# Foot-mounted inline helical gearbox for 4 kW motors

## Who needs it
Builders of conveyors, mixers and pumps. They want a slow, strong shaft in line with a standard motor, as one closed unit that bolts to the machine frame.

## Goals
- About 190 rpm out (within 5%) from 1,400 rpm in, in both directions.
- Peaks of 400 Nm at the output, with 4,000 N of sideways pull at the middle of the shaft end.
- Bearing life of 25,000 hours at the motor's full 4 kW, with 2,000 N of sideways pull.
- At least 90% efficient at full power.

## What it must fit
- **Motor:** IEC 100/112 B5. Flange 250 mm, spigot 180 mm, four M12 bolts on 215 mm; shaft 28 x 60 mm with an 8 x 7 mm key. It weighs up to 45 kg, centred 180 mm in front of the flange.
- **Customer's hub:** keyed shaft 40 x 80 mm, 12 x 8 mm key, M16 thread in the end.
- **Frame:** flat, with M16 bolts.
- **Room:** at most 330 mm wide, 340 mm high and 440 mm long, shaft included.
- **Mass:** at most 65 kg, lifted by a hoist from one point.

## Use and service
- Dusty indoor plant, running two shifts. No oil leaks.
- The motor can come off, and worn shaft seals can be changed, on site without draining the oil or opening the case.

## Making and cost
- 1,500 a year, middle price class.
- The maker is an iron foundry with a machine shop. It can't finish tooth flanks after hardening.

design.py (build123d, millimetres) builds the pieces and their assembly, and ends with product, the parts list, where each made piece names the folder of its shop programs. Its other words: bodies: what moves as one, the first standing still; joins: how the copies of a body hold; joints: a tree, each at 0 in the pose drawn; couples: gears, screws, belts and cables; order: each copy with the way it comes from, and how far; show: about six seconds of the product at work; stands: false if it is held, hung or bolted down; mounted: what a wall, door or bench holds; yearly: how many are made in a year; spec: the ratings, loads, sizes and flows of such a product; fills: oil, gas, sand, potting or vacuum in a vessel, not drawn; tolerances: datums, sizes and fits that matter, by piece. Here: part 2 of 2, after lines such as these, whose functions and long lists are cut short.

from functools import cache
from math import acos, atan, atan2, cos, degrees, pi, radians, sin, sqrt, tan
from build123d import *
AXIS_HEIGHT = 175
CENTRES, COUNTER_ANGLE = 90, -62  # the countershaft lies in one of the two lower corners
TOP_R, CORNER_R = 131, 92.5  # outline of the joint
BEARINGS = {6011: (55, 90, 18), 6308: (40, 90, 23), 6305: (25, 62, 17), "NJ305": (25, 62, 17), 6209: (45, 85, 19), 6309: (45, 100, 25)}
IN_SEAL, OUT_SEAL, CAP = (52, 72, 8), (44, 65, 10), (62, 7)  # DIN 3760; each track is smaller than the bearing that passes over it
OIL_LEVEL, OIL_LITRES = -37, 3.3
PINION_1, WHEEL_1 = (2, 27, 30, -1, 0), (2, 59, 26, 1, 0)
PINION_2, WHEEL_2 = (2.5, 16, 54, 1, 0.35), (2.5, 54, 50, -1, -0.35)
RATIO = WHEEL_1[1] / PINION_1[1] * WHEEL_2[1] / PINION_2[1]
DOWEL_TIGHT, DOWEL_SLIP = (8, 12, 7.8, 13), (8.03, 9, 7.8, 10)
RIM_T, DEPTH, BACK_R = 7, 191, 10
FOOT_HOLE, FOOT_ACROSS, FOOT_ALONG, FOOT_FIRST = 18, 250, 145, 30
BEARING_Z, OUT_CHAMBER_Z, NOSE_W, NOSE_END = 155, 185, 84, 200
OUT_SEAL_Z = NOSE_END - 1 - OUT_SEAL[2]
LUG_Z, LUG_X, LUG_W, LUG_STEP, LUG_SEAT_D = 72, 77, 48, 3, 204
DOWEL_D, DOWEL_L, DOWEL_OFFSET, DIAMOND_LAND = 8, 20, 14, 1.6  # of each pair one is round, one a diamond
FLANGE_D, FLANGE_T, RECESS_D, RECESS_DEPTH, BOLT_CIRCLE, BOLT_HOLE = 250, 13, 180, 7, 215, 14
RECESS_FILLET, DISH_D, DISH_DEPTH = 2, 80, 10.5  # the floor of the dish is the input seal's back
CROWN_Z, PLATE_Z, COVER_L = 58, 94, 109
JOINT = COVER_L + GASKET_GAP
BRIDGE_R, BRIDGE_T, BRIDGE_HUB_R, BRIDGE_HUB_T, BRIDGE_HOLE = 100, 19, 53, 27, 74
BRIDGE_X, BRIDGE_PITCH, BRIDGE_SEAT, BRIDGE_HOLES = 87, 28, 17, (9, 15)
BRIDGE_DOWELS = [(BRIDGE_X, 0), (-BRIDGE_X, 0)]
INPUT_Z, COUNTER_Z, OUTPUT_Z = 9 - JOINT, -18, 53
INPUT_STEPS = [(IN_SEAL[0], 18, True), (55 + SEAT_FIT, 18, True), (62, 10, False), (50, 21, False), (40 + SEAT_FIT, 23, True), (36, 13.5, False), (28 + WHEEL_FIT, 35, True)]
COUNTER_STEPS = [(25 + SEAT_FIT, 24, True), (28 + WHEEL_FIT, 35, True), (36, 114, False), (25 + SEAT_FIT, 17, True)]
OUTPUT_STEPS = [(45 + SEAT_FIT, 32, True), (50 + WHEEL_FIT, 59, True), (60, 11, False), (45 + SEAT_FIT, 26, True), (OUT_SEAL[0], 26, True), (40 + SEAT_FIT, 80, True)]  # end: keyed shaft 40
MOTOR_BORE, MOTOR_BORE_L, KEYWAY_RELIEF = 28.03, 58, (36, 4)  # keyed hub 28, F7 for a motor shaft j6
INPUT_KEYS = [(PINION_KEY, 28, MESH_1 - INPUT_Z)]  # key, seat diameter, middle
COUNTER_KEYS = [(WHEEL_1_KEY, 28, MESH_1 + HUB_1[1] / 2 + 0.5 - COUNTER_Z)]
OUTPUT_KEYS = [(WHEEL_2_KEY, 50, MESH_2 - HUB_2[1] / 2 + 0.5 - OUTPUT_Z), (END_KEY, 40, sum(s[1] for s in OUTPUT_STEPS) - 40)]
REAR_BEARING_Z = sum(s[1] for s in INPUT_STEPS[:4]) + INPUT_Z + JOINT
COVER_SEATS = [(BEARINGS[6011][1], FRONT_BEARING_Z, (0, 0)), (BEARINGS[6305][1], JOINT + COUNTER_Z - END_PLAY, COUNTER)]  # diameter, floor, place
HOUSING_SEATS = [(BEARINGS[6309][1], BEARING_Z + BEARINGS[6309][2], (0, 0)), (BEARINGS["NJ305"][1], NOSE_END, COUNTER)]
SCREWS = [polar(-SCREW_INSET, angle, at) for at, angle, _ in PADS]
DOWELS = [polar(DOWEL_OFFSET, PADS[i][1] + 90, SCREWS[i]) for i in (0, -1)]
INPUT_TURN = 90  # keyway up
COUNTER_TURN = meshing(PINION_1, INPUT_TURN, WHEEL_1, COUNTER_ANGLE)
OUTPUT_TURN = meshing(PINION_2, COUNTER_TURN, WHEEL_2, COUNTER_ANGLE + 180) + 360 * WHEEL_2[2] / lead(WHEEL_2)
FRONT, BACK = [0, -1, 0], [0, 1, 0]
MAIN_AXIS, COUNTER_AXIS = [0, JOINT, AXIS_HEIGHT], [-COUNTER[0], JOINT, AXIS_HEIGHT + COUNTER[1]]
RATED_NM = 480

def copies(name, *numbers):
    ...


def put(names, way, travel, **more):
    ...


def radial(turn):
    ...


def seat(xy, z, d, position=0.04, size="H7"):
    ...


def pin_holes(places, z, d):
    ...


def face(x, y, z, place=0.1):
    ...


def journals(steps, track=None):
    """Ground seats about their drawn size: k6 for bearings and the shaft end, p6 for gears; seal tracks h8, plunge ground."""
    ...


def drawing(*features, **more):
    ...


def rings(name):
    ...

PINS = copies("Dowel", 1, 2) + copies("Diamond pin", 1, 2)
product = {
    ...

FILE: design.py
    "joins": [
        *[[copy, "Input shaft-1", "press"] for copy in ("Input pinion-1", "Pinion key-1", "Input front bearing inner-1", "Input rear bearing inner-1")],
        *[[copy, "Countershaft-1", "press"] for copy in ("First wheel-1", "First wheel key-1", "Counter bearing inner-1", "Roller bearing inner-1")],
        *[[copy, "Output shaft-1", "press"] for copy in ("Output wheel-1", "Output wheel key-1", "Output key-1", "Bridge bearing inner-1", "Output bearing inner-1")],
        *[[copy, "Housing-1", "press"] for copy in ("Output seal-1", "Bore cap-1", *PINS)],
        ["Input seal-1", "Cover-1", "press"],
        ["Bore circlip-1", "Cover-1", "snap"],
        ["Counter circlip-1", "Housing-1", "snap"],
        ["Pinion circlip-1", "Input shaft-1", "snap"],
    ],
    "joints": [
        {"name": "input", "type": "hinge", "on": "case", "moves": "input", "at": MAIN_AXIS, "axis": BACK},
        {"name": "counter", "type": "hinge", "on": "case", "moves": "counter", "at": COUNTER_AXIS, "axis": BACK},
        {"name": "output", "type": "hinge", "on": "case", "moves": "output", "at": MAIN_AXIS, "axis": BACK},
    ],
    "couples": [
        {"follows": "counter", "drive": "input", "ratio": -PINION_1[1] / WHEEL_1[1], "between": ["First wheel-1", "Input pinion-1"]},
        {"follows": "output", "drive": "counter", "ratio": -PINION_2[1] / WHEEL_2[1], "between": ["Output wheel-1", "Countershaft-1"]},
    ],
    "order": [
        {"put": ["Housing-1"]},
        put(PINS, FRONT, 100),
        put("Counter circlip-1", BACK, 40),
        put("Counter shim-1", FRONT, 190),
        put("Roller bearing outer-1", FRONT, 180),
        {"group": "gear set", "steps": [  # pressed up on the bench, the bearings by their inner rings
            {"put": ["Output shaft-1"]},
            put("Output wheel key-1", radial(OUTPUT_TURN), 20),
            put("Output wheel-1", FRONT, 100),
            put("Output spacer-1", FRONT, 40),
            put(rings("Bridge bearing"), FRONT, 30),
            put(rings("Output bearing"), BACK, 140),
            {"group": "bridge", "steps": [{"put": ["Bridge-1"]}, put("Output shim-1", BACK, 30)]},  # picked by depth gauge, held by grease
            put("@bridge", FRONT, 40),
            {"group": "countershaft", "steps": [
                {"put": ["Countershaft-1"]},
                put("First wheel key-1", radial(COUNTER_TURN), 20),
                put("First wheel-1", FRONT, 70),
                put("First spacer-1", FRONT, 40),
                put(rings("Counter bearing"), FRONT, 30),
                put("Roller bearing inner-1", BACK, 30)]},
            put("@countershaft", radial(COUNTER_ANGLE), 60)]},
        put("@gear set", FRONT, 320),  # both shafts are lowered together, in mesh
        put(copies("Thread-locked bridge screw", 1, 2, 3, 4), FRONT, 100),
        put("Gasket-1", FRONT, 30),  # dressed with flange sealant on both sides
        {"group": "cover", "steps": [
            {"put": ["Cover-1"]},
            {"group": "input shaft", "steps": [
                {"put": ["Input shaft-1"]},
                put(rings("Input front bearing"), FRONT, 50),
                put(rings("Input rear bearing"), BACK, 80),
                put("Pinion key-1", radial(INPUT_TURN), 20),
                put("Input pinion-1", BACK, 45),
                put("Pinion circlip-1", BACK, 15)]},
            put("@input shaft", BACK, 110),
            put("Input shim-1", BACK, 60),
            put("Bore circlip-1", BACK, 60)]},
        put("@cover", FRONT, 70),  # on two guide studs; the input shaft is turned meanwhile, so that the pinion winds into mesh
        put(copies("Cover screw", *range(1, len(SCREWS) + 1)), BACK, 220),  # with thread lock, crosswise to 15 Nm
        put("Bore cap-1", BACK, 30),  # once the countershaft's end play is measured, and its shim changed, through this bore
        put("Input seal-1", FRONT, 30),  # both seals go in from outside, over fitting sleeves
        put("Output seal-1", BACK, 110),
        put("Output key-1", radial(OUTPUT_TURN), 20),  # taped for shipping
        put("Sealing washer-3", FRONT, 20),
        put("Oil plug-2", FRONT, 30),
        put("Sealing washer-2", [1, 0, 0], 20),
        put("Oil plug-1", [1, 0, 0], 30),
        put("Sealing washer-1", [0, 0, 1], 20),
        put("Breather-1", [0, 0, 1], 30),
    ],
    "tolerances": {
        "Housing": drawing(*[seat(xy, BEARING_Z + 10, d) for d, _, xy in HOUSING_SEATS], seat((0, 0), OUT_SEAL_Z + 5, OUT_SEAL[1], 0.1, "H8"),
                           *pin_holes(DOWELS, 5, DOWEL_D), *pin_holes(BRIDGE_DOWELS, LUG_Z + 5, DOWEL_D),
                           face(0, BEARINGS[6309][1] / 2 - 3, HOUSING_SEATS[0][1]), face(BRIDGE_X, 7, LUG_Z),
                           *[face(x, -AXIS_HEIGHT, DEPTH / 2) for x in (FOOT_ACROSS / 2, -FOOT_ACROSS / 2)], datums=[[0, TOP_R - 3, 0], [0, 0, BEARING_Z + 10]]),
        "Cover": drawing(*[seat(xy, floor + 10, d) for d, floor, xy in COVER_SEATS], seat((0, 0), 2, RECESS_D, 0.08), seat((0, 0), DISH_DEPTH + 4, IN_SEAL[1], 0.1, "H8"),
                         *pin_holes(DOWELS, COVER_L - 5, DOWEL_SLIP[0]), *[face(x, y + d / 2 - 2, floor) for d, floor, (x, y) in COVER_SEATS],
                         datums=[[0, TOP_R - 3, COVER_L], [0, 0, REAR_BEARING_Z]]),
        "Bridge": drawing(seat((0, 0), -10, BEARINGS[6209][1]), *pin_holes(BRIDGE_DOWELS, -5, DOWEL_SLIP[0]), datums=[[BRIDGE_HUB_R, 0, 0], [0, 0, -10]]),
        "Input shaft": drawing(*journals(INPUT_STEPS, IN_SEAL[0]), seat((0, 0), MOTOR_BORE_L / 2, MOTOR_BORE, size=[-0.01, 0.011])),  # 28 F7
        "Countershaft": drawing(*journals(COUNTER_STEPS)),
        "Output shaft": drawing(*journals(OUTPUT_STEPS, OUT_SEAL[0])),
        **{name: drawing(seat((0, 0), 10, keys[0][1], 0.02, "H6")) for name, keys in (("Input pinion", INPUT_KEYS), ("First wheel", COUNTER_KEYS), ("Output wheel", OUTPUT_KEYS))},
    },
    "show": [{"move": {"input": 360 * RATIO}, "seconds": 6, "steady": True}],
    "fills": [{"in": "Housing-1", "of": "synthetic gear oil ISO VG 320", "litres": OIL_LITRES}],
    "stands": False,
    "mounted": ["Housing-1"],  # by four M16 bolts; the front two come from below, and their nuts slide in under the case
    "spec": {
        "mates": [["Cover-1", "IEC 100 B5 input"], ["Input shaft-1", "keyed hub 28"], ["Output shaft-1", "keyed shaft 40"]],
        "work": [{"drive": "input", "by": "motor", "out": "output", "travel": 360 / RATIO, "newtons": 190e3, "rated": 27.3e3}],  # N mm, from 4 kW at 1400 rpm
        "loads": [{"joint": "output", "newton_metres": RATED_NM},
                  {"on": "Output shaft-1", "newtons": 5000, "way": [0, 0, -1], "at": [0, JOINT + OUTPUT_Z + OUTPUT_KEYS[1][2], AXIS_HEIGHT]},
                  {"on": "Cover-1", "newtons": 450, "way": [0, 0, -1], "at": [0, -180, AXIS_HEIGHT]}],  # the motor's overhung weight
        "size": [297, 397, 306], "grams": 56000, "rpm": 1400,
    },
}
